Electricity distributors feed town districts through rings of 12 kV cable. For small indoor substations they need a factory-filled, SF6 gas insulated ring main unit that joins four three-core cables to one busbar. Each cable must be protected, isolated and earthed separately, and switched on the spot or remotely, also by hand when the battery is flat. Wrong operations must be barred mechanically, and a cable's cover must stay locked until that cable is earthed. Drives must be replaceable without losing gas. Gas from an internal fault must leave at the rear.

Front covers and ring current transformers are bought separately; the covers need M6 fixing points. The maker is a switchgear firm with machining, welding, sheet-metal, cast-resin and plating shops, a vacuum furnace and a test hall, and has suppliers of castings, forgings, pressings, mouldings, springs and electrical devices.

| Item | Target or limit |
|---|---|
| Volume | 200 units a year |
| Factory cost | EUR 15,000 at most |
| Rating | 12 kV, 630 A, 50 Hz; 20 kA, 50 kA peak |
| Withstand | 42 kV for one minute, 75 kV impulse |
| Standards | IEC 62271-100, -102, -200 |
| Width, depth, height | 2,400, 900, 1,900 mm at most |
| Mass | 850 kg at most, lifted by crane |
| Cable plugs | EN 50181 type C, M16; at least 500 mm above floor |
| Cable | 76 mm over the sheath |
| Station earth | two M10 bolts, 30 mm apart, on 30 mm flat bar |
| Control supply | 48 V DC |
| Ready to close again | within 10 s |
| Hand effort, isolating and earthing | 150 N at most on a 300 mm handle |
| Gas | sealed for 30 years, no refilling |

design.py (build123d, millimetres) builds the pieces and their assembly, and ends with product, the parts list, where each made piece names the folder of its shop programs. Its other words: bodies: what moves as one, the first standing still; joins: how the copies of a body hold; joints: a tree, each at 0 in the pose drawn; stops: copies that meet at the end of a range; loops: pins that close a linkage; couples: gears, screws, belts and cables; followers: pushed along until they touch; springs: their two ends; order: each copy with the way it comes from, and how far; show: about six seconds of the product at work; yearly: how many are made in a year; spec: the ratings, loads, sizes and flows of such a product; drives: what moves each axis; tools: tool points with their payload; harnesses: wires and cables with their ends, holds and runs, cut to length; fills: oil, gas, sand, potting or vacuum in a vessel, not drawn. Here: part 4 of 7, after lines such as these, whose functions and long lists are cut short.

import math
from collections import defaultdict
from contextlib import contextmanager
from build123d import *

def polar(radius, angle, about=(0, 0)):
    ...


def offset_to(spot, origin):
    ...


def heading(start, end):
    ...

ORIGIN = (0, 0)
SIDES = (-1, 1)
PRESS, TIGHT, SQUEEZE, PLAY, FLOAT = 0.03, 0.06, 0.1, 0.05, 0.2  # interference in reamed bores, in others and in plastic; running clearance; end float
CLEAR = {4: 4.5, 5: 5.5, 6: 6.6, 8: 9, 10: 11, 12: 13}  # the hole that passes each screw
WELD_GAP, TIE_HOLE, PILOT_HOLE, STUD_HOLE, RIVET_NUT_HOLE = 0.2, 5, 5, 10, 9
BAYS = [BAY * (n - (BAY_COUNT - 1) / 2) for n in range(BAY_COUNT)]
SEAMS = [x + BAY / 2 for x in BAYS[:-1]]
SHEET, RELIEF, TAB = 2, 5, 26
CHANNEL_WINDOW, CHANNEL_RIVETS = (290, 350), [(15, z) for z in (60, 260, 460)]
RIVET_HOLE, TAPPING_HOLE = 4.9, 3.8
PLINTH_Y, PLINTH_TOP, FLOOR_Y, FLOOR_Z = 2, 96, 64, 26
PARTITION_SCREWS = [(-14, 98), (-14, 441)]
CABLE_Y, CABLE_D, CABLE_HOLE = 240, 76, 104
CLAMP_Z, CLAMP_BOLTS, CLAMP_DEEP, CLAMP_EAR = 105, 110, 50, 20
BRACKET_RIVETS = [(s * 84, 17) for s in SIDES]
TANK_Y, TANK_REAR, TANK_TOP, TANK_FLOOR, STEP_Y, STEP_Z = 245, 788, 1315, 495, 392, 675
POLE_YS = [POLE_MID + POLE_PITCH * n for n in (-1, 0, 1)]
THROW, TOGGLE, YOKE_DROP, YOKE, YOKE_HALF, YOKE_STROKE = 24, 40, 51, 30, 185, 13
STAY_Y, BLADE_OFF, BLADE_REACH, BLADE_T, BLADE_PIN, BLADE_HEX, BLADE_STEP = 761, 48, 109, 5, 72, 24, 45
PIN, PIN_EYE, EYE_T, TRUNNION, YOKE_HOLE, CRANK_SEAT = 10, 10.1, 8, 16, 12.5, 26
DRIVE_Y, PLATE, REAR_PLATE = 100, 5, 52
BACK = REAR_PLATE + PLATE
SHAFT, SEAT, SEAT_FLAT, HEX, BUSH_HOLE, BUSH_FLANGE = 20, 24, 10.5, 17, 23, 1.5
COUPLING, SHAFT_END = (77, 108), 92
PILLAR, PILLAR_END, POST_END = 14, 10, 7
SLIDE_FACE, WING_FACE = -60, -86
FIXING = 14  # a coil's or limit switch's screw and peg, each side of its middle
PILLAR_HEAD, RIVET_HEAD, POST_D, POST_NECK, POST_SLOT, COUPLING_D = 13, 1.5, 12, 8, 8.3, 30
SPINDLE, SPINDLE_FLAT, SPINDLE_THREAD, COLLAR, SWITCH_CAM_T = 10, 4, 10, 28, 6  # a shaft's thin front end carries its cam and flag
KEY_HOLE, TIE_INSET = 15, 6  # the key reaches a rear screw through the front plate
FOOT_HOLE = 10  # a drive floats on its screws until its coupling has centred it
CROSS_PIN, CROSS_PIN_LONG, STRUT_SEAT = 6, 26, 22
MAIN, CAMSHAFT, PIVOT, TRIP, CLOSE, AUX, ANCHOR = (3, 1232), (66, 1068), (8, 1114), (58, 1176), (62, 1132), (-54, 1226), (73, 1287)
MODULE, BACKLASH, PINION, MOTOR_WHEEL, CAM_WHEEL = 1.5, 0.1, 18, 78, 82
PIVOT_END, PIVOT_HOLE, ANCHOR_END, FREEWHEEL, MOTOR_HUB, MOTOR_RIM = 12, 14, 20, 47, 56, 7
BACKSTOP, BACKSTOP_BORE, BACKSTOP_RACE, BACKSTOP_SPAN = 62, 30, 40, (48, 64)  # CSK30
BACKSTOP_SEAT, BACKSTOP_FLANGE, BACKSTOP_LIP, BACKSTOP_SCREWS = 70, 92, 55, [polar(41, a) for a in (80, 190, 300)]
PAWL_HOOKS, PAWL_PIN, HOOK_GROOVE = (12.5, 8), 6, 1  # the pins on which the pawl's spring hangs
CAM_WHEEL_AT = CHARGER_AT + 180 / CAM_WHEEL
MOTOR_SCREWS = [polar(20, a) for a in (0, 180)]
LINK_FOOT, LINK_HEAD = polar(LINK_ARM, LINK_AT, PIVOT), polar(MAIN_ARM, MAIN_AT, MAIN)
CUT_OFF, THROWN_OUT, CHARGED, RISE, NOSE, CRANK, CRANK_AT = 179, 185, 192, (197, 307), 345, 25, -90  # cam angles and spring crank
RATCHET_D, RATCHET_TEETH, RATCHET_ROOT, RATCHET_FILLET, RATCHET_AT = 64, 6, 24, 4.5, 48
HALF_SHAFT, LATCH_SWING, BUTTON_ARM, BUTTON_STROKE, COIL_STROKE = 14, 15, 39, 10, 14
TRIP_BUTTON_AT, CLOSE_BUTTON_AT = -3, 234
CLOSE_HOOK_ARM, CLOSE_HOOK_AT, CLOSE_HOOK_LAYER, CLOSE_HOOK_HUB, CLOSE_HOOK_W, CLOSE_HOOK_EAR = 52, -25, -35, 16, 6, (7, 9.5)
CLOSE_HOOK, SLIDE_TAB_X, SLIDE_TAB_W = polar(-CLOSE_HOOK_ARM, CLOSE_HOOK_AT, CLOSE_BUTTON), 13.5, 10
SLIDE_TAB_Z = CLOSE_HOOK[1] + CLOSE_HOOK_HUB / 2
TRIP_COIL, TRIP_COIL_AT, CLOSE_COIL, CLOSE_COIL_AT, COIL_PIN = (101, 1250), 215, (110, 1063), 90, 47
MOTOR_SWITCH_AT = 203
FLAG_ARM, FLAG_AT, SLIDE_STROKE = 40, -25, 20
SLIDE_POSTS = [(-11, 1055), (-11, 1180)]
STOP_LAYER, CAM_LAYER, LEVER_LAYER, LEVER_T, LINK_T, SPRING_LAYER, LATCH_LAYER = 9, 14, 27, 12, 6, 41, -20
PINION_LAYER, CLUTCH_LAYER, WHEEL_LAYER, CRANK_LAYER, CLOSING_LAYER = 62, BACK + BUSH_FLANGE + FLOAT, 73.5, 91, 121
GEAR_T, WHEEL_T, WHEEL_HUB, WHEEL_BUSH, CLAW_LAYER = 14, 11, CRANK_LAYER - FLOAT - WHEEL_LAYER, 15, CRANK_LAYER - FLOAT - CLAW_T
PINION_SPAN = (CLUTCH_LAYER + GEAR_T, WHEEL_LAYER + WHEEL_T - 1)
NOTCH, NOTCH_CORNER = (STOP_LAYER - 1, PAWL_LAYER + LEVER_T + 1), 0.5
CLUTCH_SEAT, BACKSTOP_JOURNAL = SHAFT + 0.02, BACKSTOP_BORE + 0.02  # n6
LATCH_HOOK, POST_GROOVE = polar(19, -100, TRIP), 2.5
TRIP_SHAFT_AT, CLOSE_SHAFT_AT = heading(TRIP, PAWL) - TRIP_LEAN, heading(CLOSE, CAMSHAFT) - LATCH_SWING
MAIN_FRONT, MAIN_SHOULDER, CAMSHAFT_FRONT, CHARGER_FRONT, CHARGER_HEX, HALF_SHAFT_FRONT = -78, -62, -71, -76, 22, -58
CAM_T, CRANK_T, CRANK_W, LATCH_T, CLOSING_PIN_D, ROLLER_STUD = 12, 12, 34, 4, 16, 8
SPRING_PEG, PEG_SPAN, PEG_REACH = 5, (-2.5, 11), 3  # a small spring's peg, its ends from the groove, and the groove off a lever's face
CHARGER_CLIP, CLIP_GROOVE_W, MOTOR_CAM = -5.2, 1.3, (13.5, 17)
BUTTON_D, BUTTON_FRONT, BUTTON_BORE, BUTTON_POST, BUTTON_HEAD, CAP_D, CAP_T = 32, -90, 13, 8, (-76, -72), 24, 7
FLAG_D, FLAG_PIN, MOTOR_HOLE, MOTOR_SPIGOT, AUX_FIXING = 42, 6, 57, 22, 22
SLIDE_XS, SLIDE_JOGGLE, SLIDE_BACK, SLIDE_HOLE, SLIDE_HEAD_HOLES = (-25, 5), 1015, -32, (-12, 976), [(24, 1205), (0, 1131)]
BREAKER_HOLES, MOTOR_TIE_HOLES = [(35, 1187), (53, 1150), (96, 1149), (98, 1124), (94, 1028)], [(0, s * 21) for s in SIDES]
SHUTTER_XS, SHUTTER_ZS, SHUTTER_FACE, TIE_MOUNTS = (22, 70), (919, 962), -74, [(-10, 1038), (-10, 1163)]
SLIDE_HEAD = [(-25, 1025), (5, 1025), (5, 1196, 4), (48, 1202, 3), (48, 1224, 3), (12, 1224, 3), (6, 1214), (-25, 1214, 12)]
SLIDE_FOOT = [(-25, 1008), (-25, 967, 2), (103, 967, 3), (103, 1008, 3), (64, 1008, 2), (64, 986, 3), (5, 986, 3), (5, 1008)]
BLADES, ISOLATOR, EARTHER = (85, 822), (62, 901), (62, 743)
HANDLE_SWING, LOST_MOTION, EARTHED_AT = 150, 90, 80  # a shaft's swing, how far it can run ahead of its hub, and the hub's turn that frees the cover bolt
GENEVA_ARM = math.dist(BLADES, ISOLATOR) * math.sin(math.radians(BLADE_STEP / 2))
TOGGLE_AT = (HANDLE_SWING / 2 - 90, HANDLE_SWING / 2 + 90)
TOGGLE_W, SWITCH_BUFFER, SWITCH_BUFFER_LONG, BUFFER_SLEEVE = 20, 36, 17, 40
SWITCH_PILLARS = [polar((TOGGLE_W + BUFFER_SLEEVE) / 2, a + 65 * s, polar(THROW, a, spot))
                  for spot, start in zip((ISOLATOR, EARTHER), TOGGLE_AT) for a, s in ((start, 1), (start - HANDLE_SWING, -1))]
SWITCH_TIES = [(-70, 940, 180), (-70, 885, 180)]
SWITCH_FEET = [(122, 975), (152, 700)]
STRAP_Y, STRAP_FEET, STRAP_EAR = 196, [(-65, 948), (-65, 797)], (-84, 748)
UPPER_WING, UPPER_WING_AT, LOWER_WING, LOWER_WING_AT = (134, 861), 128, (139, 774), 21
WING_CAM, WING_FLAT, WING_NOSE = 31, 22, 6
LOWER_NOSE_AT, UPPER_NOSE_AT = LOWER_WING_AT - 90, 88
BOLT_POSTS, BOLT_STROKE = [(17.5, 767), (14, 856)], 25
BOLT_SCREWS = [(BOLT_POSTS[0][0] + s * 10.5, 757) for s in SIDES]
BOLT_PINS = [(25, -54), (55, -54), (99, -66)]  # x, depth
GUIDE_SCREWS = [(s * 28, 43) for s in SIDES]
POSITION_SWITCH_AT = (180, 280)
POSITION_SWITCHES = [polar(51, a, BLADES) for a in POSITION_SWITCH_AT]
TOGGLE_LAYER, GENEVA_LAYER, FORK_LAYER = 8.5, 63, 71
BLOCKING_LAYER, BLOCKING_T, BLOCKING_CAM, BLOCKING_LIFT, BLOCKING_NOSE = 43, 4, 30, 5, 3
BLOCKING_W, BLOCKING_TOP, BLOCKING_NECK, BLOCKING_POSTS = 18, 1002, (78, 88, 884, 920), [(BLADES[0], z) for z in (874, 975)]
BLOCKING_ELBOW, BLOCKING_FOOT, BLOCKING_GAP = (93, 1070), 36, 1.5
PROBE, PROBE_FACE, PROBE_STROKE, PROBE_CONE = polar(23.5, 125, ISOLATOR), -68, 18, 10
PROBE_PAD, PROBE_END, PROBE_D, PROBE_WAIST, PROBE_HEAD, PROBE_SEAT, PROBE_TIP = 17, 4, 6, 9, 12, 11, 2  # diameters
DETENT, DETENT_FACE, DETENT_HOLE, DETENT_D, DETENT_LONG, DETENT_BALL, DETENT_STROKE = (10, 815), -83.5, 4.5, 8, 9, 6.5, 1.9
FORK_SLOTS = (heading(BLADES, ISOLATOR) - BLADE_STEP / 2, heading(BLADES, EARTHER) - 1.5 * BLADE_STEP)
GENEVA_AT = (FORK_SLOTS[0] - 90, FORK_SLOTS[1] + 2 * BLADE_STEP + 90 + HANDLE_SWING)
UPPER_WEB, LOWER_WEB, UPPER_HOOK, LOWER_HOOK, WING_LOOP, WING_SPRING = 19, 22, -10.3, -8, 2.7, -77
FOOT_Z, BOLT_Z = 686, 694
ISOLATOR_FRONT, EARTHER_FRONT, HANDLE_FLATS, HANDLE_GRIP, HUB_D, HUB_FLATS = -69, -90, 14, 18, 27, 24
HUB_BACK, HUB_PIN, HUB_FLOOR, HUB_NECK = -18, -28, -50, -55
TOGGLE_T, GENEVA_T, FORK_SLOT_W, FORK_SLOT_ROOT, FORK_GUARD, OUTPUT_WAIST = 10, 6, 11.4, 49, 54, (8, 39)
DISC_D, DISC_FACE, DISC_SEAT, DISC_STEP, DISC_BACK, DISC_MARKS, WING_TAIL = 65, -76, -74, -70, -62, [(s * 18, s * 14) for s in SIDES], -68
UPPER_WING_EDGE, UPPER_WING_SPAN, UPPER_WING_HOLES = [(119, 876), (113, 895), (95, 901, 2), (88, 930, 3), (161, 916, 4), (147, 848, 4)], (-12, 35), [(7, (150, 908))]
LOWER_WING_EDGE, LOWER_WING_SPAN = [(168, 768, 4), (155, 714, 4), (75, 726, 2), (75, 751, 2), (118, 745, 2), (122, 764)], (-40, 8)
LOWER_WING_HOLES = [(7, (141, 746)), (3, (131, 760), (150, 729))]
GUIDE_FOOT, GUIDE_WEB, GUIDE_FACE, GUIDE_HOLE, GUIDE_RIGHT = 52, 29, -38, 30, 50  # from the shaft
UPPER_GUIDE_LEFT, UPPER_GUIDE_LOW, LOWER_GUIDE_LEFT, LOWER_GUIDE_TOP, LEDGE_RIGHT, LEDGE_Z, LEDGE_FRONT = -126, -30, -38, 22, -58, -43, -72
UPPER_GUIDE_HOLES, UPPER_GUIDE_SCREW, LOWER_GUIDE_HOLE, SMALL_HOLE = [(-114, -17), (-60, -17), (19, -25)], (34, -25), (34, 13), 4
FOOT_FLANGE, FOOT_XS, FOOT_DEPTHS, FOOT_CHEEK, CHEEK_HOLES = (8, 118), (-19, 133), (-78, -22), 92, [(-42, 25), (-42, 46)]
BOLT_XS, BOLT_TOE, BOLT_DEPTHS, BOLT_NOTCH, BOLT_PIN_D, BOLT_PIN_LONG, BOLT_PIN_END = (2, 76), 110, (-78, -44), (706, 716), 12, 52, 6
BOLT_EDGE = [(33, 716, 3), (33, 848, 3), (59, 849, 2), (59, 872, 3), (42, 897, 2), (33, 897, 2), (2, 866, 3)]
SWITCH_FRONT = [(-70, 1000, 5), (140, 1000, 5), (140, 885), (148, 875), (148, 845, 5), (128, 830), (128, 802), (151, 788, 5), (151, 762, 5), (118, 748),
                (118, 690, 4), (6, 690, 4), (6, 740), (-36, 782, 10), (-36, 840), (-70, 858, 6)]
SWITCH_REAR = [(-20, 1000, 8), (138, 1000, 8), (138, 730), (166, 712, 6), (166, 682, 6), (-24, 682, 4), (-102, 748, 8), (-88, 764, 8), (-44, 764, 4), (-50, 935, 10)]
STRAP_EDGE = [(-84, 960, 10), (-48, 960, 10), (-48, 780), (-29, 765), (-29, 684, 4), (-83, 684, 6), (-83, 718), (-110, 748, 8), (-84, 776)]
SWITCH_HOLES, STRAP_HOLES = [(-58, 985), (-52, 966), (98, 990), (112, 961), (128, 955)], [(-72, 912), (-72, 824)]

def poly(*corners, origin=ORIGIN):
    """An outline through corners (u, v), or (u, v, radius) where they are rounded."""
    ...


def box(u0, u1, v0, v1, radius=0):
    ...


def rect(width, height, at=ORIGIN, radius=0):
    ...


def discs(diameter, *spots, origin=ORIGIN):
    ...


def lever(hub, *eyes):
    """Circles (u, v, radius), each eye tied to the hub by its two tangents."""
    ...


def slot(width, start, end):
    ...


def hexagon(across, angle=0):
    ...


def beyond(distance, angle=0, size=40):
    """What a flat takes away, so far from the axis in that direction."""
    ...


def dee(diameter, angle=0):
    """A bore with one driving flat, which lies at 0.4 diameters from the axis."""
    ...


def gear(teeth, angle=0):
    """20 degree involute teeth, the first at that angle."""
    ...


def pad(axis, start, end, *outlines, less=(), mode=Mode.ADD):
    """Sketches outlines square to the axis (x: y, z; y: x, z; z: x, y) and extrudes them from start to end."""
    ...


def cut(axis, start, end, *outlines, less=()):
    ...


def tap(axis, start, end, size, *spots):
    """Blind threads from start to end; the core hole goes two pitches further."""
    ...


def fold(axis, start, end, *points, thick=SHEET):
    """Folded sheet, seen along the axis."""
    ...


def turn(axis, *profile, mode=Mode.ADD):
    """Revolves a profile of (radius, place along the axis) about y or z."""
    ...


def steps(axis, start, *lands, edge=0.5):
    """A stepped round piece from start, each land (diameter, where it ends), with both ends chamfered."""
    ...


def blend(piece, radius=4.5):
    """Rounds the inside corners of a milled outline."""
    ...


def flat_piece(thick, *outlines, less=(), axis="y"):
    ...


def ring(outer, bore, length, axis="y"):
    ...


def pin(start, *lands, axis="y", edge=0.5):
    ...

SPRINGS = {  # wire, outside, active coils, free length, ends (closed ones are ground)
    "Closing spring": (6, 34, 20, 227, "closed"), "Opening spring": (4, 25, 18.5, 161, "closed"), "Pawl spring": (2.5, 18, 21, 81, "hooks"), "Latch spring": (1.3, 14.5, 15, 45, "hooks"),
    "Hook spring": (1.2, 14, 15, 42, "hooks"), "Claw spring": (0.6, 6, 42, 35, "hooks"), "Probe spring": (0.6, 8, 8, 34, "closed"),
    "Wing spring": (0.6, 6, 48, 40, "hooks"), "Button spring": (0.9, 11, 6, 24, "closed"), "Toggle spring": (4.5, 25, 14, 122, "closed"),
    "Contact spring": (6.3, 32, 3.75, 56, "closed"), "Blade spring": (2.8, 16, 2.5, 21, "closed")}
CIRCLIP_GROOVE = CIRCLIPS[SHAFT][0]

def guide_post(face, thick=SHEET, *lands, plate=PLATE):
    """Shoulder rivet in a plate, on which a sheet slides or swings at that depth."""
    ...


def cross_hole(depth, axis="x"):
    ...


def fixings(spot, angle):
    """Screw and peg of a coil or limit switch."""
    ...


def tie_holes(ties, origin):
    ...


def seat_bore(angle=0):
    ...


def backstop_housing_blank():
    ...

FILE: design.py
def make_backstop_housing():
    """Holds the camshaft's rear bearing, whose sprags keep the spring from running back"""
    blank = backstop_housing_blank()
    with BuildPart() as housing:
        add(blank)
        cut("y", BACK, BACKSTOP_SPAN[1], discs(CLEAR[5], *BACKSTOP_SCREWS))
    return housing.part


def make_buffer():
    return ring(22, PILLAR + PLAY, REAR_PLATE - LEVER_LAYER)


def motor_wheel(rim, stock=0):
    with BuildPart() as wheel:
        pad("y", GEAR_T - MOTOR_RIM, GEAR_T, rim)
        pad("y", 0, GEAR_T, discs(MOTOR_HUB))
        cut("y", 0, GEAR_T, discs(FREEWHEEL - PRESS - stock))
    return wheel.part


def make_motor_wheel():
    return motor_wheel(gear(MOTOR_WHEEL))


def cam_wheel(rim, *notches, stock=0):
    with BuildPart() as wheel:
        pad("y", 0, WHEEL_T, rim)
        pad("y", WHEEL_T, WHEEL_HUB, discs(RATCHET_D), less=notches)
        cut("y", 0, WHEEL_HUB, discs(BUSH_HOLE - stock))
    return wheel.part


def make_cam_wheel():
    """Runs loose on the camshaft; its hub is the ratchet"""
    notch = poly((RATCHET_ROOT, 0, RATCHET_FILLET), (RATCHET_D, 0), (RATCHET_ROOT, RATCHET_D))
    return cam_wheel(gear(CAM_WHEEL), *[notch.rotate(Axis.Z, RATCHET_AT - CAM_WHEEL_AT + 360 * n / RATCHET_TEETH) for n in range(RATCHET_TEETH)])

def make_motor_pinion():
    return flat_piece(GEAR_T, gear(PINION), less=[dee(SPINDLE - PRESS)])


def charging_blank(stock=0):
    with BuildPart() as shaft:
        steps("y", CHARGER_FRONT, (SHAFT - PLAY + stock, CLUTCH_LAYER), (CLUTCH_SEAT + stock, PINION_SPAN[0] + 1))
        pad("y", *PINION_SPAN, discs(MODULE * (PINION + 2)))
        cut("y", CHARGER_CLIP - CLIP_GROOVE_W, CHARGER_CLIP, discs(COLLAR), less=[discs(CIRCLIP_GROOVE)])
    return shaft.part


def make_charging_shaft():
    """Hexagon for the hand crank in front, pinion behind."""
    blank = charging_blank()
    with BuildPart() as shaft:
        add(blank)
        cut("y", *PINION_SPAN, discs(MODULE * (PINION + 4)), less=[gear(PINION)])
        cut("y", CHARGER_FRONT, CHARGER_FRONT + CHARGER_HEX, discs(COUPLING_D), less=[hexagon(HEX)])
    return shaft.part


def make_motor():
    with BuildPart() as motor:
        turn("y", (0, -36), (12, -36), (12, -35), (28, -35, 2), (28, REAR_PLATE), (10.95, REAR_PLATE), (10.95, BACK), (5.05, BACK), (5.05, 46), (8, 46), (8, 41.8), (0, 41.8))
        cut("y", REAR_PLATE - 10, REAR_PLATE, discs(5, *MOTOR_SCREWS))
        cut("y", -35, -32, discs(3, *MOTOR_TIE_HOLES))
    return motor.part


def make_motor_shaft():
    with BuildPart() as shaft:
        steps("y", 42, (15, 45.9), (10, PINION_LAYER + GEAR_T))
        cut("y", PINION_LAYER, PINION_LAYER + GEAR_T, beyond(4))
    return shaft.part


def make_half_shaft(stock=0):
    """The notch and the two driving flats all face +x."""
    with BuildPart() as shaft:
        steps("y", HALF_SHAFT_FRONT, (SPINDLE - PLAY + stock, PLATE + FLOAT), (HALF_SHAFT, REAR_PLATE - FLOAT), (SPINDLE - PLAY + stock, BACK), edge=0.5 + stock / 2)
        cut("z", -HALF_SHAFT, HALF_SHAFT, box(0, HALF_SHAFT, *NOTCH, NOTCH_CORNER))
        cut("z", -HALF_SHAFT, HALF_SHAFT, box(0.4 * (SPINDLE - PLAY - TIGHT), HALF_SHAFT, HALF_SHAFT_FRONT - 2, LATCH_LAYER + LATCH_T + NOTCH_CORNER, NOTCH_CORNER))
        cut("z", -HALF_SHAFT, HALF_SHAFT, box(0.4 * HALF_SHAFT, HALF_SHAFT, BLOCKING_LAYER - NOTCH_CORNER, BACK, NOTCH_CORNER))
    return shaft.part


def make_trip_lever():
    """Arms for the button's cone, the coil's pin and the spring."""
    eye = polar(2, TRIP_COIL_AT - 90, polar(COIL_PIN + COIL_STROKE + 6, TRIP_COIL_AT, TRIP_COIL))
    button_arm = poly((0, -6), (24, 6), (45, 6, 2), (45, 14, 4), (18, 18, 10), (-6, 8)).rotate(Axis.Z, TRIP_BUTTON_AT + LATCH_SWING)
    return flat_piece(LATCH_T, lever((0, 0, 11), (*offset_to(eye, TRIP), 6)), slot(11, ORIGIN, offset_to(LATCH_HOOK, TRIP)), button_arm,
                      less=[dee(SPINDLE - PLAY - TIGHT, TRIP_SHAFT_AT), discs(SPRING_PEG, LATCH_HOOK, origin=TRIP)])


def make_close_lever():
    """One arm rests on the coil's pin, and the other carries the close hook."""
    eye, stud = offset_to(polar(COIL_PIN + 6, CLOSE_COIL_AT, CLOSE_COIL), CLOSE), offset_to(CLOSE_HOOK, CLOSE)
    return flat_piece(LATCH_T, lever((0, 0, 11), (*eye, 6), (*stud, 7)), less=[dee(SPINDLE - PLAY - TIGHT, CLOSE_SHAFT_AT), discs(POST_END, stud)])


def make_close_hook():
    """The green button's cone pulls the close lever by it. The slide holds it off the cone while the breaker is closed, and it can't get back until the button is let go"""
    room, middle, hub = BUTTON_D / 2 + FLOAT, CLOSE_HOOK_ARM - BUTTON_STROKE, CLOSE_HOOK_HUB / 2
    throat, face, centre = middle - room, middle + room, polar(middle, CLOSE_HOOK_AT)
    with BuildPart() as hook:
        pad("y", 0, LATCH_T, discs(2 * (room + CLOSE_HOOK_W), centre), less=[discs(2 * room, centre), beyond(0, CLOSE_HOOK_AT + 90, 2 * face)])
        pad("y", 0, LATCH_T, discs(CLOSE_HOOK_HUB), poly((0, hub), (throat - 1, hub), polar(throat, CLOSE_HOOK_AT), polar(throat, CLOSE_HOOK_AT - 15), polar(hub, 240)),
            box(face, face + CLOSE_HOOK_W, 0, 4).rotate(Axis.Z, CLOSE_HOOK_AT), slot(10, ORIGIN, CLOSE_HOOK_EAR))
        cut("y", 0, LATCH_T, discs(POST_NECK + FLOAT), discs(SPRING_PEG, CLOSE_HOOK_EAR))
    return hook.part


def make_hook_post():
    return guide_post(CLOSE_HOOK_LAYER - LATCH_LAYER, LATCH_T, plate=LATCH_T)


def make_blocking_lever():
    """Hangs from the closing half shaft; its foot swings over the blocking bar only while that is down"""
    corner = offset_to((BLADES[0] - BLOCKING_W / 2, BLOCKING_TOP), CLOSE)
    toe, elbow = corner[0] - BLOCKING_GAP, offset_to(BLOCKING_ELBOW, CLOSE)
    with BuildPart() as piece:
        pad("y", 0, BLOCKING_T, discs(24), slot(12, ORIGIN, elbow), slot(12, elbow, (toe - 7, corner[1] + 9)), box(toe - BLOCKING_FOOT, toe, corner[1] - 5, corner[1] + 12))
        pad("y", 0, BLOCKING_T, discs(2 * (math.hypot(*corner) - BLOCKING_GAP)), less=[dee(HALF_SHAFT - TIGHT, CLOSE_SHAFT_AT)], mode=Mode.INTERSECT)
    return piece.part


def button(layer):
    """Its cone wedges aside the lever or hook that lies at that depth."""
    bore, mouth, rim, waist, floor = (BUTTON_POST + FLOAT) / 2, BUTTON_BORE / 2, BUTTON_D / 2, 9, BUTTON_HEAD[1]
    nose = [(rim - BUTTON_STROKE, depth) for depth in sorted({LATCH_LAYER, layer}, reverse=True)]
    with BuildPart() as piece:
        turn("y", (bore, LATCH_LAYER), *nose, (rim, layer - BUTTON_STROKE), (rim, layer - 15), (waist, layer - 20), (waist, floor + 8), (rim, floor),
             (rim, BUTTON_FRONT, 2), (mouth, BUTTON_FRONT), (mouth, floor), (bore, floor))
    return piece.part


def make_button():
    return button(LATCH_LAYER)


def make_close_button():
    return button(CLOSE_HOOK_LAYER)


def make_button_cap():
    plug, face, foot = (BUTTON_BORE + SQUEEZE) / 2, BUTTON_FRONT - CAP_T, BUTTON_HEAD[0] - BUTTON_STROKE
    with BuildPart() as cap:
        turn("y", (0, face), (CAP_D / 2, face, 2), (CAP_D / 2, BUTTON_FRONT), (plug, BUTTON_FRONT), (plug, foot), (0, foot))
    return cap.part


def make_button_post():
    front, seat = BUTTON_HEAD
    with BuildPart() as piece:
        steps("y", front, (BUTTON_BORE - 1, seat), (BUTTON_POST, 0), (4.6, 1.5), (6, PLATE + 1))
        cut("y", front, front + 2, rect(14, 1.5))
    return piece.part


def make_coil():
    """Box-frame solenoid on y = 0, pushing along +x."""
    axis = (LATCH_LAYER + 2, 0)
    with BuildPart() as coil:
        pad("z", -16, 16, box(-30, 30, -38, 0, 2), less=[box(-27, 27, -35, -3)])
        pad("x", -27, 27, rect(32, 29, (-19, 0), 6))
        cut("x", -30, 30, discs(8.1, axis))
        cut("x", -22, 2 + COIL_STROKE, discs(14.2, axis))
        cut("y", -8, 0, discs(4, (FIXING, 0)))
        pad("y", 0, 3, discs(4.4, (-FIXING, 0)))
    return coil.part


def make_coil_plunger():
    axis = (LATCH_LAYER + 2, 0)
    with BuildPart() as plunger:
        pad("x", -42, COIL_PIN, discs(8, axis))
        pad("x", -22, 2, discs(14, axis))
    return plunger.part


def make_auxiliary_switch():
    """Stack of rotary contact wafers, terminals above and below."""
    with BuildPart() as switch:
        pad("y", -69, 0, rect(44, 52, radius=3))
        for n in range(5):
            pad("y", -69 + 14 * n, -57 + 14 * n, rect(50, 58, radius=5), less=[discs(14, (-29, 0), (29, 0))])
        pad("y", -72, -69, discs(10, (0, AUX_FIXING), (0, -AUX_FIXING)))
        cut("y", -69, 0, discs(8.1))
        cut("y", -69, -65, discs(17), discs(4, (19, 22), (-19, -22)))
        cut("y", -10, 0, discs(4, (0, AUX_FIXING)))
        pad("y", 0, 3, discs(4.4, (0, -AUX_FIXING)))
    return switch.part


def make_auxiliary_rotor():
    with BuildPart() as rotor:
        steps("y", -68, (13, -65.1), (8, CAM_LAYER))
        pad("y", -73, -68, rect(8, 8))
        cut("y", STOP_LAYER, CAM_LAYER, beyond(3.2, heading(AUX, LINK_HEAD)))
    return rotor.part


def make_auxiliary_fork():
    with BuildPart() as fork:
        pad("y", 0, CAM_LAYER - STOP_LAYER, discs(16), box(0, 35, -7, 7, 1))
        blend(fork)
        cut("y", 0, CAM_LAYER - STOP_LAYER, dee(8 - SQUEEZE), slot(6.2, (19, 0), (40, 0)))
    return fork.part


def make_motor_cam():
    """Holds the motor's switch shut until its plunger drops off the step, 7 to 11 degrees past the spring's dead centre."""
    (low, high), step = MOTOR_CAM, MOTOR_SWITCH_AT - CUT_OFF
    with BuildPart() as cam:
        with BuildSketch(Plane.XZ) as profile:
            with BuildLine():
                ThreePointArc(polar(high, step), polar(high, step + 100), polar(high, step + 200))
                ThreePointArc(polar(high, step + 200), polar((low + high) / 2, step + 280), polar(low, step))
                Line(polar(low, step), polar(high, step))
            make_face()
            fillet(profile.vertices().sort_by_distance((*polar(low, step), 0))[0], 2.5)
            add(dee(SPINDLE), mode=Mode.SUBTRACT)
        extrude(amount=-SWITCH_CAM_T)
    return cam.part


def make_flag_disc():
    return flat_piece(SHEET, discs(FLAG_D), less=[discs(CLEAR[4])])


def make_flag_crank():
    return flat_piece(LATCH_T, lever((0, 0, 11), (*polar(FLAG_ARM, FLAG_AT), 6)), less=[dee(SPINDLE), discs(FLAG_PIN - PRESS, polar(FLAG_ARM, FLAG_AT))])


def make_interlock_slide():
    """While the breaker is closed its shutter covers the isolating shaft, and its tab holds the close hook down."""
    face, back, (low, high), crank = SLIDE_FACE, SLIDE_BACK, SHUTTER_ZS, polar(FLAG_ARM, FLAG_AT, MAIN)
    with BuildPart() as slide:
        fold("x", *SLIDE_XS, (face, SLIDE_JOGGLE + 15), (face, SLIDE_JOGGLE), (back, SLIDE_JOGGLE), (back, SLIDE_JOGGLE - 15))
        fold("x", *SHUTTER_XS, (back + SHEET, high + 13), (back + SHEET, high), (SHUTTER_FACE + SHEET, high), (SHUTTER_FACE + SHEET, low))
        fold("z", SLIDE_TAB_Z, SLIDE_TAB_Z + SLIDE_TAB_W, (0, face), (SLIDE_TAB_X + SHEET, face), (SLIDE_TAB_X + SHEET, CLOSE_HOOK_LAYER + LATCH_T + 2))
        pad("y", face, face + SHEET, poly(*SLIDE_HEAD))
        pad("y", back, back + SHEET, poly(*SLIDE_FOOT))
        cut("y", face, face + SHEET, slot(FLAG_PIN + FLOAT, (18, crank[1]), (crank[0] + 1, crank[1])), *[slot(POST_SLOT, (x, z), (x, z + SLIDE_STROKE)) for x, z in SLIDE_POSTS])
        cut("y", face, face + SHEET, discs(SMALL_HOLE, *SLIDE_HEAD_HOLES))
        cut("y", back, back + SHEET, discs(PILOT_HOLE, SLIDE_HOLE))
    return slide.part


def make_tie_mount():
    with BuildPart() as mount:
        pad("y", -2, 0, rect(20, 20, radius=1.5))
        pad("y", -6, -2, rect(10, 10))
        cut("x", -5, 5, box(-4.5, -2, -3, 3))
    return mount.part


# ---------------------------------------------------------------- disconnector mechanism; plates about the blade shaft
def guide_screws(spot, side):
    return [(spot[0] + u, spot[1] + side * v) for u, v in GUIDE_SCREWS]


def switch_holes():
    return [discs(SHAFT, BLADES, ISOLATOR, EARTHER, origin=BLADES), discs(PILLAR_END, *SWITCH_PILLARS, origin=BLADES)]


def make_switch_front_plate():
    screws = [s for spot, a in zip(POSITION_SWITCHES, POSITION_SWITCH_AT) for s in fixings(spot, a + 90)]
    holes = [(CLEAR[4], *screws), (KEY_HOLE, SWITCH_FEET[0]), (8, *SWITCH_HOLES), (POST_END, UPPER_WING, LOWER_WING, DETENT, *BOLT_POSTS),
             (6, *guide_screws(ISOLATOR, 1), *guide_screws(EARTHER, -1)), (PROBE_D + FLOAT, PROBE)]
    with BuildPart() as plate:
        pad("y", 0, PLATE, poly(*SWITCH_FRONT, origin=BLADES))
        cut("y", 0, PLATE, *switch_holes(), *[discs(*hole, origin=BLADES) for hole in holes], tie_holes(SWITCH_TIES, BLADES))
    return plate.part


def make_switch_rear_plate():
    with BuildPart() as plate:
        pad("y", 0, PLATE, poly(*SWITCH_REAR, origin=BLADES))
        cut("y", 0, PLATE, *switch_holes(), discs(FOOT_HOLE, *SWITCH_FEET, STRAP_EAR, origin=BLADES), discs(POST_END, *BLOCKING_POSTS, origin=BLADES))
        cut("y", 0, PLATE, discs(PROBE_SEAT, PROBE, origin=BLADES))
    return plate.part


def make_side_strap():
    with BuildPart() as strap:
        pad("y", 0, PLATE, poly(*STRAP_EDGE, origin=STRAP_EAR))
        cut("y", 0, PLATE, discs(PILLAR_END), discs(CLEAR[8], *STRAP_FEET, origin=STRAP_EAR), discs(PILOT_HOLE, *STRAP_HOLES, origin=STRAP_EAR))
    return strap.part


def make_strap_pillar():
    """Riveted into the strap."""
    length = STRAP_Y - DRIVE_Y - BACK
    with BuildPart() as pillar:
        steps("y", length - 1, (PILLAR_END, length + PLATE), (13, length + PLATE + 1.5))
        pad("y", 0, length, hexagon(HEX, 30))
        tap("y", 0, 14, 8)
    return pillar.part


def operating_shaft(crank_at):
    with BuildPart() as shaft:
        steps("y", HUB_FLOOR + 1, (SHAFT - PLAY, PLATE + FLOAT), (SEAT + TIGHT, TOGGLE_LAYER + TOGGLE_T), (27, REAR_PLATE - FLOAT), (SHAFT - PLAY, FORK_LAYER - 2))
        cross_hole(HUB_PIN)
        cut("y", PLATE + FLOAT, TOGGLE_LAYER + TOGGLE_T, beyond(SEAT_FLAT))
        cut("y", GENEVA_LAYER, FORK_LAYER, discs(COUPLING_D), less=[hexagon(HEX + PRESS, crank_at)])
    return shaft.part


def make_isolating_shaft():
    return operating_shaft(GENEVA_AT[0])


def make_earthing_shaft():
    return operating_shaft(GENEVA_AT[1])


def hub_blank(front, *nose):
    with BuildPart() as piece:
        steps("y", front, *nose, (HUB_D, HUB_BACK), edge=1)
        cut("y", HUB_FLOOR, HUB_BACK, discs(SHAFT))
    return piece.part


def slotted_hub(flats, flats_at, front, *nose):
    """Its slots push the shaft's cross pin to dead centre; from there the toggle spring throws the blades, whatever the hand does"""
    blank = hub_blank(front, *nose)
    with BuildPart() as piece:
        add(blank)
        cut("y", front, front + HANDLE_GRIP, *[beyond(flats / 2, flats_at + a) for a in (0, 180)])
        for s in SIDES:
            cut("z", s * CROSS_PIN / 2, -s * HUB_D, slot(CROSS_PIN + 2 * FLOAT, (s * FLOAT, HUB_PIN), (s * HUB_D, HUB_PIN)))
    return piece.part


def make_handle_hub():
    return slotted_hub(HUB_FLATS, 90, ISOLATOR_FRONT)


def make_earthing_hub():
    """Its flats can stand upright only when the shaft is earthed, and only then enter the cover bolt's notch."""
    return slotted_hub(HANDLE_FLATS, EARTHED_AT, EARTHER_FRONT, (SHAFT - PLAY, HUB_NECK))


def make_toggle_crank():
    eye = polar(THROW, TOGGLE_AT[0])
    return flat_piece(TOGGLE_T, lever((0, 0, 17), (*eye, TOGGLE_W / 2)), less=[seat_bore(), discs(PIN, eye)])


def make_switch_buffer():
    """80 Shore A, bonded between pillar and sleeve; it takes the 16 J of a throw in 5 mm, with 7 kN"""
    return ring(SWITCH_BUFFER - PLAY, PILLAR + PLAY, SWITCH_BUFFER_LONG)


def make_buffer_sleeve():
    """The toggle crank strikes it"""
    return ring(BUFFER_SLEEVE, SWITCH_BUFFER, SWITCH_BUFFER_LONG - 2)


def make_handle_probe():
    """The handle's socket, 36 across, pushes it in as it goes onto the isolating hub; its cone then lifts the blocking bar"""
    foot = BLOCKING_LAYER - PROBE_CONE
    with BuildPart() as probe:
        steps("y", PROBE_FACE - 1, (PROBE_D, PROBE_FACE), (PROBE_END, PROBE_FACE + SHEET), (PROBE_D, PLATE), (PROBE_WAIST, BLOCKING_LAYER - PROBE_STROKE - 2), (PROBE_HEAD, BLOCKING_LAYER))
        turn("y", (PROBE_HEAD / 2, foot), (PROBE_HEAD / 2, BLOCKING_LAYER), (PROBE_TIP / 2, BLOCKING_LAYER), mode=Mode.SUBTRACT)
    return probe.part


def make_probe_pad():
    return ring(PROBE_PAD, PROBE_END, SHEET)


def make_geneva_crank():
    eye = (GENEVA_ARM, 0)
    return flat_piece(GENEVA_T, lever((0, 0, 16), (*eye, 10)), less=[hexagon(HEX), discs(PIN - PRESS, eye)])


def make_geneva_fork():
    """In the middle position its two long horns lie between the two pins. In each end position a sector lies in the way of the other shaft's pin"""
    mouth = math.dist(BLADES, ISOLATOR) * math.cos(math.radians(BLADE_STEP / 2))
    thick, sides = COUPLING[0] - FORK_LAYER, list(zip(FORK_SLOTS, (1, -1)))
    horns = lambda s: poly((0, -16 * s), (mouth + 1, -13 * s, 2), (mouth + 1, 0), (mouth + 12, 0), (mouth + 12, 13 * s, 3), (0, 18 * s))
    with BuildPart() as fork:
        pad("y", 0, thick, *[poly(ORIGIN, polar(2 * mouth, a), polar(2 * mouth, a - s * FORK_GUARD)) for a, s in sides])
        pad("y", 0, thick, discs(2 * mouth - PIN - 1), mode=Mode.INTERSECT)
        pad("y", 0, thick, discs(42), *[horns(s).rotate(Axis.Z, a) for a, s in sides])
        cut("y", 0, thick, hexagon(HEX - PLAY - PRESS), *[slot(FORK_SLOT_W, polar(FORK_SLOT_ROOT, a), polar(2 * mouth, a)) for a in FORK_SLOTS])
    return fork.part


def make_output_shaft():
    """Its waist lets the spring strut pass."""
    shoulder, (first, last) = LATCH_LAYER + SWITCH_CAM_T, OUTPUT_WAIST
    with BuildPart() as shaft:
        steps("y", DISC_SEAT, (SPINDLE, LATCH_LAYER), (SPINDLE + TIGHT, shoulder), (SHAFT - PLAY, PLATE + FLOAT), (25, first), (16, last), (COLLAR, BLOCKING_LAYER),
              (SEAT + TIGHT, REAR_PLATE - FLOAT), (SHAFT - PLAY, SHAFT_END))
        cut("y", BLOCKING_LAYER, REAR_PLATE, beyond(SEAT_FLAT))
        cut("y", DISC_SEAT, shoulder, beyond(SPINDLE_FLAT))
        cut("y", FORK_LAYER, SHAFT_END, discs(COUPLING_D), less=[hexagon(HEX - PLAY)])
        tap("y", DISC_SEAT, DISC_SEAT + SPINDLE_THREAD, 4)
    return shaft.part


def make_blocking_cam():
    """A notch for each of the three positions; between them it lifts the blocking bar"""
    root = BLOCKING_CAM - BLOCKING_LIFT - BLOCKING_NOSE * (math.sqrt(2) - 1)
    notch = poly((root, 0, 1), (root + 10, -10), (root + 10, 10))
    return flat_piece(BLOCKING_T, discs(2 * BLOCKING_CAM), less=[seat_bore(), *[notch.rotate(Axis.Z, 90 - BLADE_STEP * n) for n in range(3)]])


def make_blocking_bar():
    """Stands on the blocking cam, and bars the breaker's closing latch while the blades are on their way or the handle is on"""
    x, half, (left, right, low, high) = BLADES[0], BLOCKING_W / 2, BLOCKING_NECK
    nose, arm = BLADES[1] + BLOCKING_CAM - BLOCKING_LIFT + BLOCKING_NOSE, PROBE[1] + PROBE_TIP / 2 + 0.5
    return flat_piece(BLOCKING_T, lever((x, nose + 14, half), (x, nose, BLOCKING_NOSE)), box(x - half, x + half, nose + 14, low), box(left, right, low, high),
                      box(x - half, x + half, high, BLOCKING_TOP), box(PROBE[0] - PROBE_D, x, arm, arm + 10),
                      less=[slot(POST_SLOT, (u, z - BLOCKING_LIFT), (u, z)) for u, z in BLOCKING_POSTS])


def make_bar_post():
    return guide_post(BLOCKING_LAYER - REAR_PLATE, BLOCKING_T)


def make_position_cam():
    return flat_piece(SWITCH_CAM_T, lever((0, 0, 27), (*polar(12, 185), 18)), less=[dee(SPINDLE)])


def make_position_disc():
    """Shows the blades' position; two flats on the step behind it let the wings bar the wrong shaft."""
    with BuildPart() as disc:
        steps("y", DISC_FACE, (DISC_D, DISC_STEP), (2 * WING_CAM, DISC_BACK))
        cut("y", DISC_STEP, DISC_BACK, beyond(WING_FLAT, LOWER_NOSE_AT), beyond(WING_FLAT, UPPER_NOSE_AT - 2 * BLADE_STEP))
        cut("y", DISC_SEAT, DISC_BACK, dee(SPINDLE))
        cut("y", DISC_FACE, DISC_SEAT, discs(CLEAR[4]), discs(3, *DISC_MARKS))
    return disc.part


def wing_spot(spot, pivot, angle):
    """A spot in a wing's own frame, whose x runs along its folds."""
    return (*polar(math.dist(pivot, spot[:2]), heading(pivot, spot) - angle), *spot[2:])


def wing(pivot, angle, corners, span, web, nose, holes, hook):
    """A shutter plate whose tail is joggled back behind the position disc; the spring's loop goes round a bridge in the joggle."""
    tail, nose = WING_TAIL, wing_spot(nose, pivot, angle)
    with BuildPart() as piece:
        fold("x", *span, (WING_FACE, web - 8), (WING_FACE, web), (tail, web), (tail, web + 6))
        pad("y", WING_FACE, WING_FACE + SHEET, poly((span[0], web - RELIEF), (span[1], web - RELIEF), *[wing_spot(c, pivot, angle) for c in corners]))
        side = math.copysign(1, nose[0])
        pad("y", tail, tail + SHEET, discs(2 * WING_NOSE, nose),
            poly((nose[0] + side * WING_NOSE, web + 4), (nose[0] + side * WING_NOSE, nose[1]), (nose[0] - side * WING_NOSE, nose[1]), (nose[0] - side * 12, web + 4)))
        cut("y", WING_FACE, WING_FACE + SHEET, discs(8.2), *[discs(size, wing_spot(spot, pivot, angle)) for size, *spots in holes for spot in spots])
        cut("z", web - SHEET, web, discs(2.5, *[(hook + s * WING_LOOP, WING_SPRING) for s in SIDES if hook + s * WING_LOOP > span[0]]))
    return piece.part


def make_upper_wing():
    nose = polar(WING_CAM + WING_NOSE, UPPER_NOSE_AT, BLADES)
    return wing(UPPER_WING, UPPER_WING_AT, UPPER_WING_EDGE, UPPER_WING_SPAN, UPPER_WEB, nose, UPPER_WING_HOLES, UPPER_HOOK)


def make_lower_wing():
    nose = polar(WING_FLAT + WING_NOSE, LOWER_NOSE_AT, BLADES)
    return wing(LOWER_WING, LOWER_WING_AT, LOWER_WING_EDGE, LOWER_WING_SPAN, LOWER_WEB, nose, LOWER_WING_HOLES, LOWER_HOOK)


def make_upper_guide():
    """Handle guide of the isolating shaft, with the rating plate's carrier and a ledge on its left."""
    face, root = GUIDE_FACE, UPPER_GUIDE_LOW + 10
    with BuildPart() as guide:
        fold("x", UPPER_GUIDE_LEFT, GUIDE_RIGHT, (0, GUIDE_FOOT), (0, GUIDE_WEB), (face, GUIDE_WEB), (face, UPPER_GUIDE_LOW))
        fold("x", UPPER_GUIDE_LEFT, LEDGE_RIGHT, (face, root), (face, LEDGE_Z), (LEDGE_FRONT, LEDGE_Z))
        cut("y", face - SHEET, face, discs(GUIDE_HOLE), box(LEDGE_RIGHT + 2, LEDGE_RIGHT + 18, UPPER_GUIDE_LOW - 1, root))
        cut("y", face - SHEET, face, discs(SMALL_HOLE, *UPPER_GUIDE_HOLES), discs(TAPPING_HOLE, UPPER_GUIDE_SCREW), discs(PROBE_D + 2 * FLOAT, PROBE, origin=ISOLATOR))
        cut("y", -SHEET, 0, discs(CLEAR[6], *GUIDE_SCREWS))
    return guide.part


def make_lower_guide():
    face = GUIDE_FACE
    with BuildPart() as guide:
        fold("x", LOWER_GUIDE_LEFT, GUIDE_RIGHT, (0, -GUIDE_FOOT), (0, -GUIDE_WEB), (face, -GUIDE_WEB), (face, LOWER_GUIDE_TOP))
        cut("y", face - SHEET, face, discs(GUIDE_HOLE), discs(SMALL_HOLE, LOWER_GUIDE_HOLE))
        cut("y", -SHEET, 0, discs(CLEAR[6], *guide_screws(ORIGIN, -1)))
    return guide.part


def make_foot_bracket():
    """Guides the cover bolt's pins."""
    (left, right), rear = FOOT_XS, FOOT_DEPTHS[1]
    with BuildPart() as bracket:
        fold("x", *FOOT_FLANGE, (0, 24), ORIGIN, (rear + SHEET, 0))
        fold("y", *FOOT_DEPTHS, (left, FOOT_CHEEK), (left, 0), (right, 0))
        pad("z", 0, SHEET, box(*FOOT_FLANGE, rear - SHEET, rear + 2 * SHEET))
        cut("z", 0, SHEET, discs(BOLT_PIN_D + 0.6, *BOLT_PINS))
        cut("y", -SHEET, 0, discs(CLEAR[6], *guide_screws(EARTHER, -1), origin=(0, FOOT_Z)))
        cut("x", left, left + SHEET, discs(TAPPING_HOLE, *CHEEK_HOLES))
    return bracket.part


def make_cover_bolt():
    """Lifted, it frees the cable cover, holds the earthing hub and covers the isolating one; a detent keeps it up or down."""
    (left, right), (floor, top), foot = BOLT_XS, BOLT_NOTCH, BOLT_Z + 6
    near, far = [EARTHER[0] + s * (HANDLE_FLATS / 2 + 0.3) for s in SIDES]
    with BuildPart() as bolt:
        fold("x", left, right, (WING_FACE, foot + 8), (WING_FACE, BOLT_Z), (BOLT_DEPTHS[1], BOLT_Z))
        pad("z", BOLT_Z, BOLT_Z + SHEET, box(right - 6, BOLT_TOE, *BOLT_DEPTHS, 2))
        pad("y", WING_FACE, WING_FACE + SHEET, poly((left, foot), (right, foot), (right, top, 1), (far, top), (far, floor), (near, floor), (near, top), *BOLT_EDGE))
        cut("y", WING_FACE, WING_FACE + SHEET, *[slot(POST_SLOT, (u, z - BOLT_STROKE), (u, z)) for u, z in BOLT_POSTS], discs(TAPPING_HOLE, *BOLT_SCREWS))
        cut("y", WING_FACE, WING_FACE + SHEET, discs(DETENT_HOLE, DETENT, polar(BOLT_STROKE, 270, DETENT)))
        cut("z", BOLT_Z, BOLT_Z + SHEET, discs(BOLT_PIN_END, *BOLT_PINS))
    return bolt.part


def make_cover_pin():
    return pin(-BOLT_PIN_LONG, (BOLT_PIN_D, 0), (BOLT_PIN_END, SHEET), (1.5 * BOLT_PIN_END, SHEET + 1.2), axis="z")


def make_detent_post():
    face = DETENT_FACE + 1
    with BuildPart() as piece:
        steps("y", face, (POST_D, 0), (POST_END, PLATE), (10, PLATE + 1.2))
        cut("y", face, face + DETENT_LONG, discs(DETENT_D))
    return piece.part


def make_detent_body():
    with BuildPart() as body:
        steps("z", -DETENT_LONG, (DETENT_D + PRESS, -1), (DETENT_D + 0.5, 0), edge=0.2)
        cut("z", 1 - DETENT_LONG, -FLOAT, discs(DETENT_BALL + 2 * PLAY))
        cut("z", -FLOAT, 0, discs(DETENT_BALL - 0.35))
    return body.part


def make_detent_ball():
    with BuildPart() as ball:
        with Locations((0, 0, DETENT_STROKE - DETENT_BALL / 2)):
            Sphere(DETENT_BALL / 2)
    return ball.part

# ---------------------------------------------------------------- fitting: places, order, joins and joints
FRONT, REAR, UP, DOWN, LEFT, RIGHT = (0, -1, 0), (0, 1, 0), (0, 0, 1), (0, 0, -1), (-1, 0, 0), (1, 0, 0)
PLACES, BODIES = defaultdict(list), defaultdict(list, frame=[])
ORDER, JOINS, JOINTS, STOPS, LOOPS, COUPLES, FOLLOWERS, SPRUNG, DRIVES = [], [], [], [], [], [], [], [], []
FITTED = {}  # each spring's length as drawn


def at(spot, y, angle=0):
    return Pos(spot[0], y, spot[1]) * Rot(0, -angle, 0)


def facing(point, way):
    """Places a screw, rivet or nut with its z along way."""
    return Location(Plane(point, z_dir=way))


def bays(*places):
    return [Pos(x, 0, 0) * place for x in BAYS for place in places]


def drive(spot, depth=0, angle=0):
    """The same place in each bay's mechanism."""
    return bays(at(spot, DRIVE_Y + depth, angle))


def fit(piece, places, way=FRONT, travel=120, body=None, **step):
    """Adds copies as one step of the order, shares them evenly among the bodies of that name, and gives their names."""
    names = [f"{piece}-{len(PLACES[piece]) + n + 1}" for n in range(len(places))]
    PLACES[piece] += places
    count = len(BAYS) * (len(POLE_YS) if body == "stem" else 1)
    for n, name in enumerate(names if body else []):
        BODIES[f"{body} {n * count // len(names) + 1}"].append(name)
    if way and names:
        ORDER.append({"put": list(names), **(step or {"from": way, "travel": travel})})
    else:
        ORDER[-1]["put"] += names
    return names


def fasten(piece, points, way, travel=40, body=None, each_bay=True):
    places = [facing(point, way) for point in points]
    return fit(piece, bays(*places) if each_bay else places, way, travel, body)


def depths(depth, *spots):
    return [(x, DRIVE_Y + depth, z) for x, z in spots]


def join(kind, many, few):
    JOINS.extend([name, few[n * len(few) // len(many)], kind] for n, name in enumerate(many))
    return many


@contextmanager
def aside(name, count=len(BAYS), **step):
    """What is fitted inside is built on the bench as so many like groups, which then go in by this step."""
    start = len(ORDER)
    yield

    def share(names, n):
        kinds = defaultdict(list)
        for copy in names:
            kinds[copy.rstrip("0123456789")].append(copy)
        return [copy for like in kinds.values() for copy in like[n * len(like) // count:(n + 1) * len(like) // count]]

    inner = ORDER[start:]
    ORDER[start:] = [entry for entry in inner if "group" in entry]
    ORDER.extend({"group": f"{name} {n + 1}", "steps": [{**entry, "put": share(entry["put"], n)} for entry in inner if "put" in entry]} for n in range(count))
    ORDER.append({"put": [f"@{name} {n + 1}" for n in range(count)], **step})


def comes(way, travel):
    return {"from": way, "travel": travel}


def joint(name, kind, spot, y, axis, span=None, on=None, after=None, holds_by=None, follows=None, stops=(), **words):
    """The same joint in each bay; it moves the body of its own name."""
    for n, x in enumerate(BAYS):
        own = f"{name} {n + 1}"
        JOINTS.append({"name": own, "type": kind, "on": f"{on} {n + 1}" if on else "frame", "moves": own, "at": [x + spot[0], y, spot[1]], "axis": axis})
        if span:
            JOINTS[-1]["range"] = span
        if after:
            JOINTS[-1]["after"] = {f"{other} {n + 1}": value for other, value in after.items()}
        if holds_by:
            JOINTS[-1]["holds_by"] = holds_by if isinstance(holds_by, str) else [copies[n] for copies in holds_by]
        if follows:
            FOLLOWERS.append({"joint": own, "between": [copies[n] for copies in follows], **words})
        STOPS.extend({"joint": own, "at": value, "between": [a[n], b[n]]} for value, a, b in stops)


def loop(first, second, spot, y, slot_at=None):
    for n, x in enumerate(BAYS):
        LOOPS.append({"between": [f"{first} {n + 1}", f"{second} {n + 1}"], "at": [x + spot[0], y, spot[1]], "axis": REAR})
        if slot_at is not None:
            LOOPS[-1].update(type="slot", along=way_at(slot_at))


def way_at(angle):
    return (polar(1, angle)[0], 0, polar(1, angle)[1])


def spring(piece, start, end, bodies, over=(0, 0), way=FRONT, travel=60):
    """A coil spring in each bay from one point to the other. Its loops reach so far over the points, and the first lies round a pin along y."""
    start, end = Vector(start), Vector(end)
    line = (end - start).normalized()
    tips = (start - line * over[0], end + line * over[1])
    FITTED[piece] = (end - start).length + sum(over)
    names = fit(piece, bays(Location(Plane(tips[0], line.cross(Vector(REAR)) if any(over) else Plane(start, z_dir=line).x_dir, line))), way, travel)
    points = (start if bodies[0] else tips[0], end if bodies[1] else tips[1])
    for n, (x, name) in enumerate(zip(BAYS, names)):
        ends = [[f"{body} {n + 1}" if body else "frame", list(point + Vector(x, 0, 0))] for body, point in zip(bodies, points)]
        SPRUNG.append({"copy": name, "from": ends[0], "to": ends[1]})
    return names


def hooked(piece, *pins, deep=HOOK_GROOVE):
    """How far that spring's loops reach over the middles of grooved pins of these diameters."""
    return [(diameter - 2 * deep + SPRINGS[piece][0]) / 2 for diameter in pins]


def named(piece):
    return [f"{piece}-{n + 1}" for n in range(len(PLACES[piece]))]


def fit_strut(name, rod, tube, pin_spot, anchor, depth):
    """A spring on its rod and tube, from a crank's pin to its anchor."""
    angle, bodies = heading(pin_spot, anchor), (f"{name} rod", f"{name} tube")
    rods = fit(rod, drive(pin_spot, depth, angle - 90), body=bodies[0])
    seats = polar(STRUT_SEAT, angle, pin_spot), polar(-STRUT_SEAT, angle, anchor)
    spring(f"{name.capitalize()} spring", *depths(depth, *seats), bodies, way=way_at(angle), travel=160)
    fit(tube, drive(anchor, depth, angle + 90), way_at(angle), body=bodies[1])
    return rods


def strut_joints(name, crank, pin_spot, anchor, depth, stroke):
    angle = heading(pin_spot, anchor)
    joint(f"{name} tube", "hinge", anchor, DRIVE_Y + depth, REAR)
    joint(f"{name} rod", "slide", polar(0.55 * math.dist(pin_spot, anchor), angle, pin_spot), DRIVE_Y + depth, way_at(angle), [-1, stroke + 1], on=f"{name} tube")
    loop(f"{name} rod", crank, pin_spot, DRIVE_Y + depth)


def fit_cross_pin(spot, depth, body, angle=0, off=0):
    return fasten("Cross pin", depths(depth, polar(off - CROSS_PIN_LONG / 2, angle, spot)), way_at(angle), body=body)


def fit_roller(spot, face, way, body):
    """A cam follower whose stud goes that way through a lever from this face, and its nut."""
    rollers = fit("Cam follower", bays(facing(*depths(face, spot), way)), (0, -way[1], 0), body=body)
    fasten("Nut M8", depths(face + way[1] * LEVER_T, spot), way, body=body)
    return rollers


def fit_base():
    plinth = fit("Plinth", [Pos()], UP)
    join("weld", fit("Floor", [Pos()], UP), plinth)  # spot welds
    wall = join("weld", fit("Back wall", [Pos(0, STEP_Y + SHEET, 0)], UP), named("Floor"))  # spot welds
    ribs = join("weld", fit("Channel rib", [Pos(x, 0, 0) for x in SEAMS], REAR, 420), wall)  # spot welds
    join("weld", ribs, named("Floor"))  # spot welds
    fit("Rear cover", [Pos(0, TANK_REAR, 0)], REAR)
    fasten("Rivet", [(x + u, TANK_REAR, z) for x in SEAMS for u, z in CHANNEL_RIVETS], REAR, each_bay=False)
    join("weld", fit("Partition", [Pos(x, 0, 0) for x in SEAMS], UP, 520), named("Floor"))  # spot welds
    fasten("Tapping screw", [(x + u, STEP_Y, z) for x in SEAMS for u, z in PARTITION_SCREWS], FRONT, each_bay=False)
    join("snap", fit("Cable boot", bays(Pos(0, CABLE_Y, FLOOR_Z)), UP), named("Floor"))
    face = CABLE_Y + CLAMP_DEEP
    fit("Clamp bracket", bays(Pos(0, face, FLOOR_Z)), UP)
    fasten("Rivet", [(u, face + v, FLOOR_Z + SHEET) for u, v in BRACKET_RIVETS], UP)
    for angle in (0, 180):
        fit("Clamp half", bays(Pos(0, CABLE_Y, CLAMP_Z) * Rot(0, 0, angle)), UP)
    fasten("Clamp bolt", [(s * CLAMP_BOLTS / 2, CABLE_Y - CLAMP_EAR, CLAMP_Z) for s in SIDES], FRONT, 130)
    fasten("Nut M10", [(s * CLAMP_BOLTS / 2, face + SHEET, CLAMP_Z) for s in SIDES], REAR)
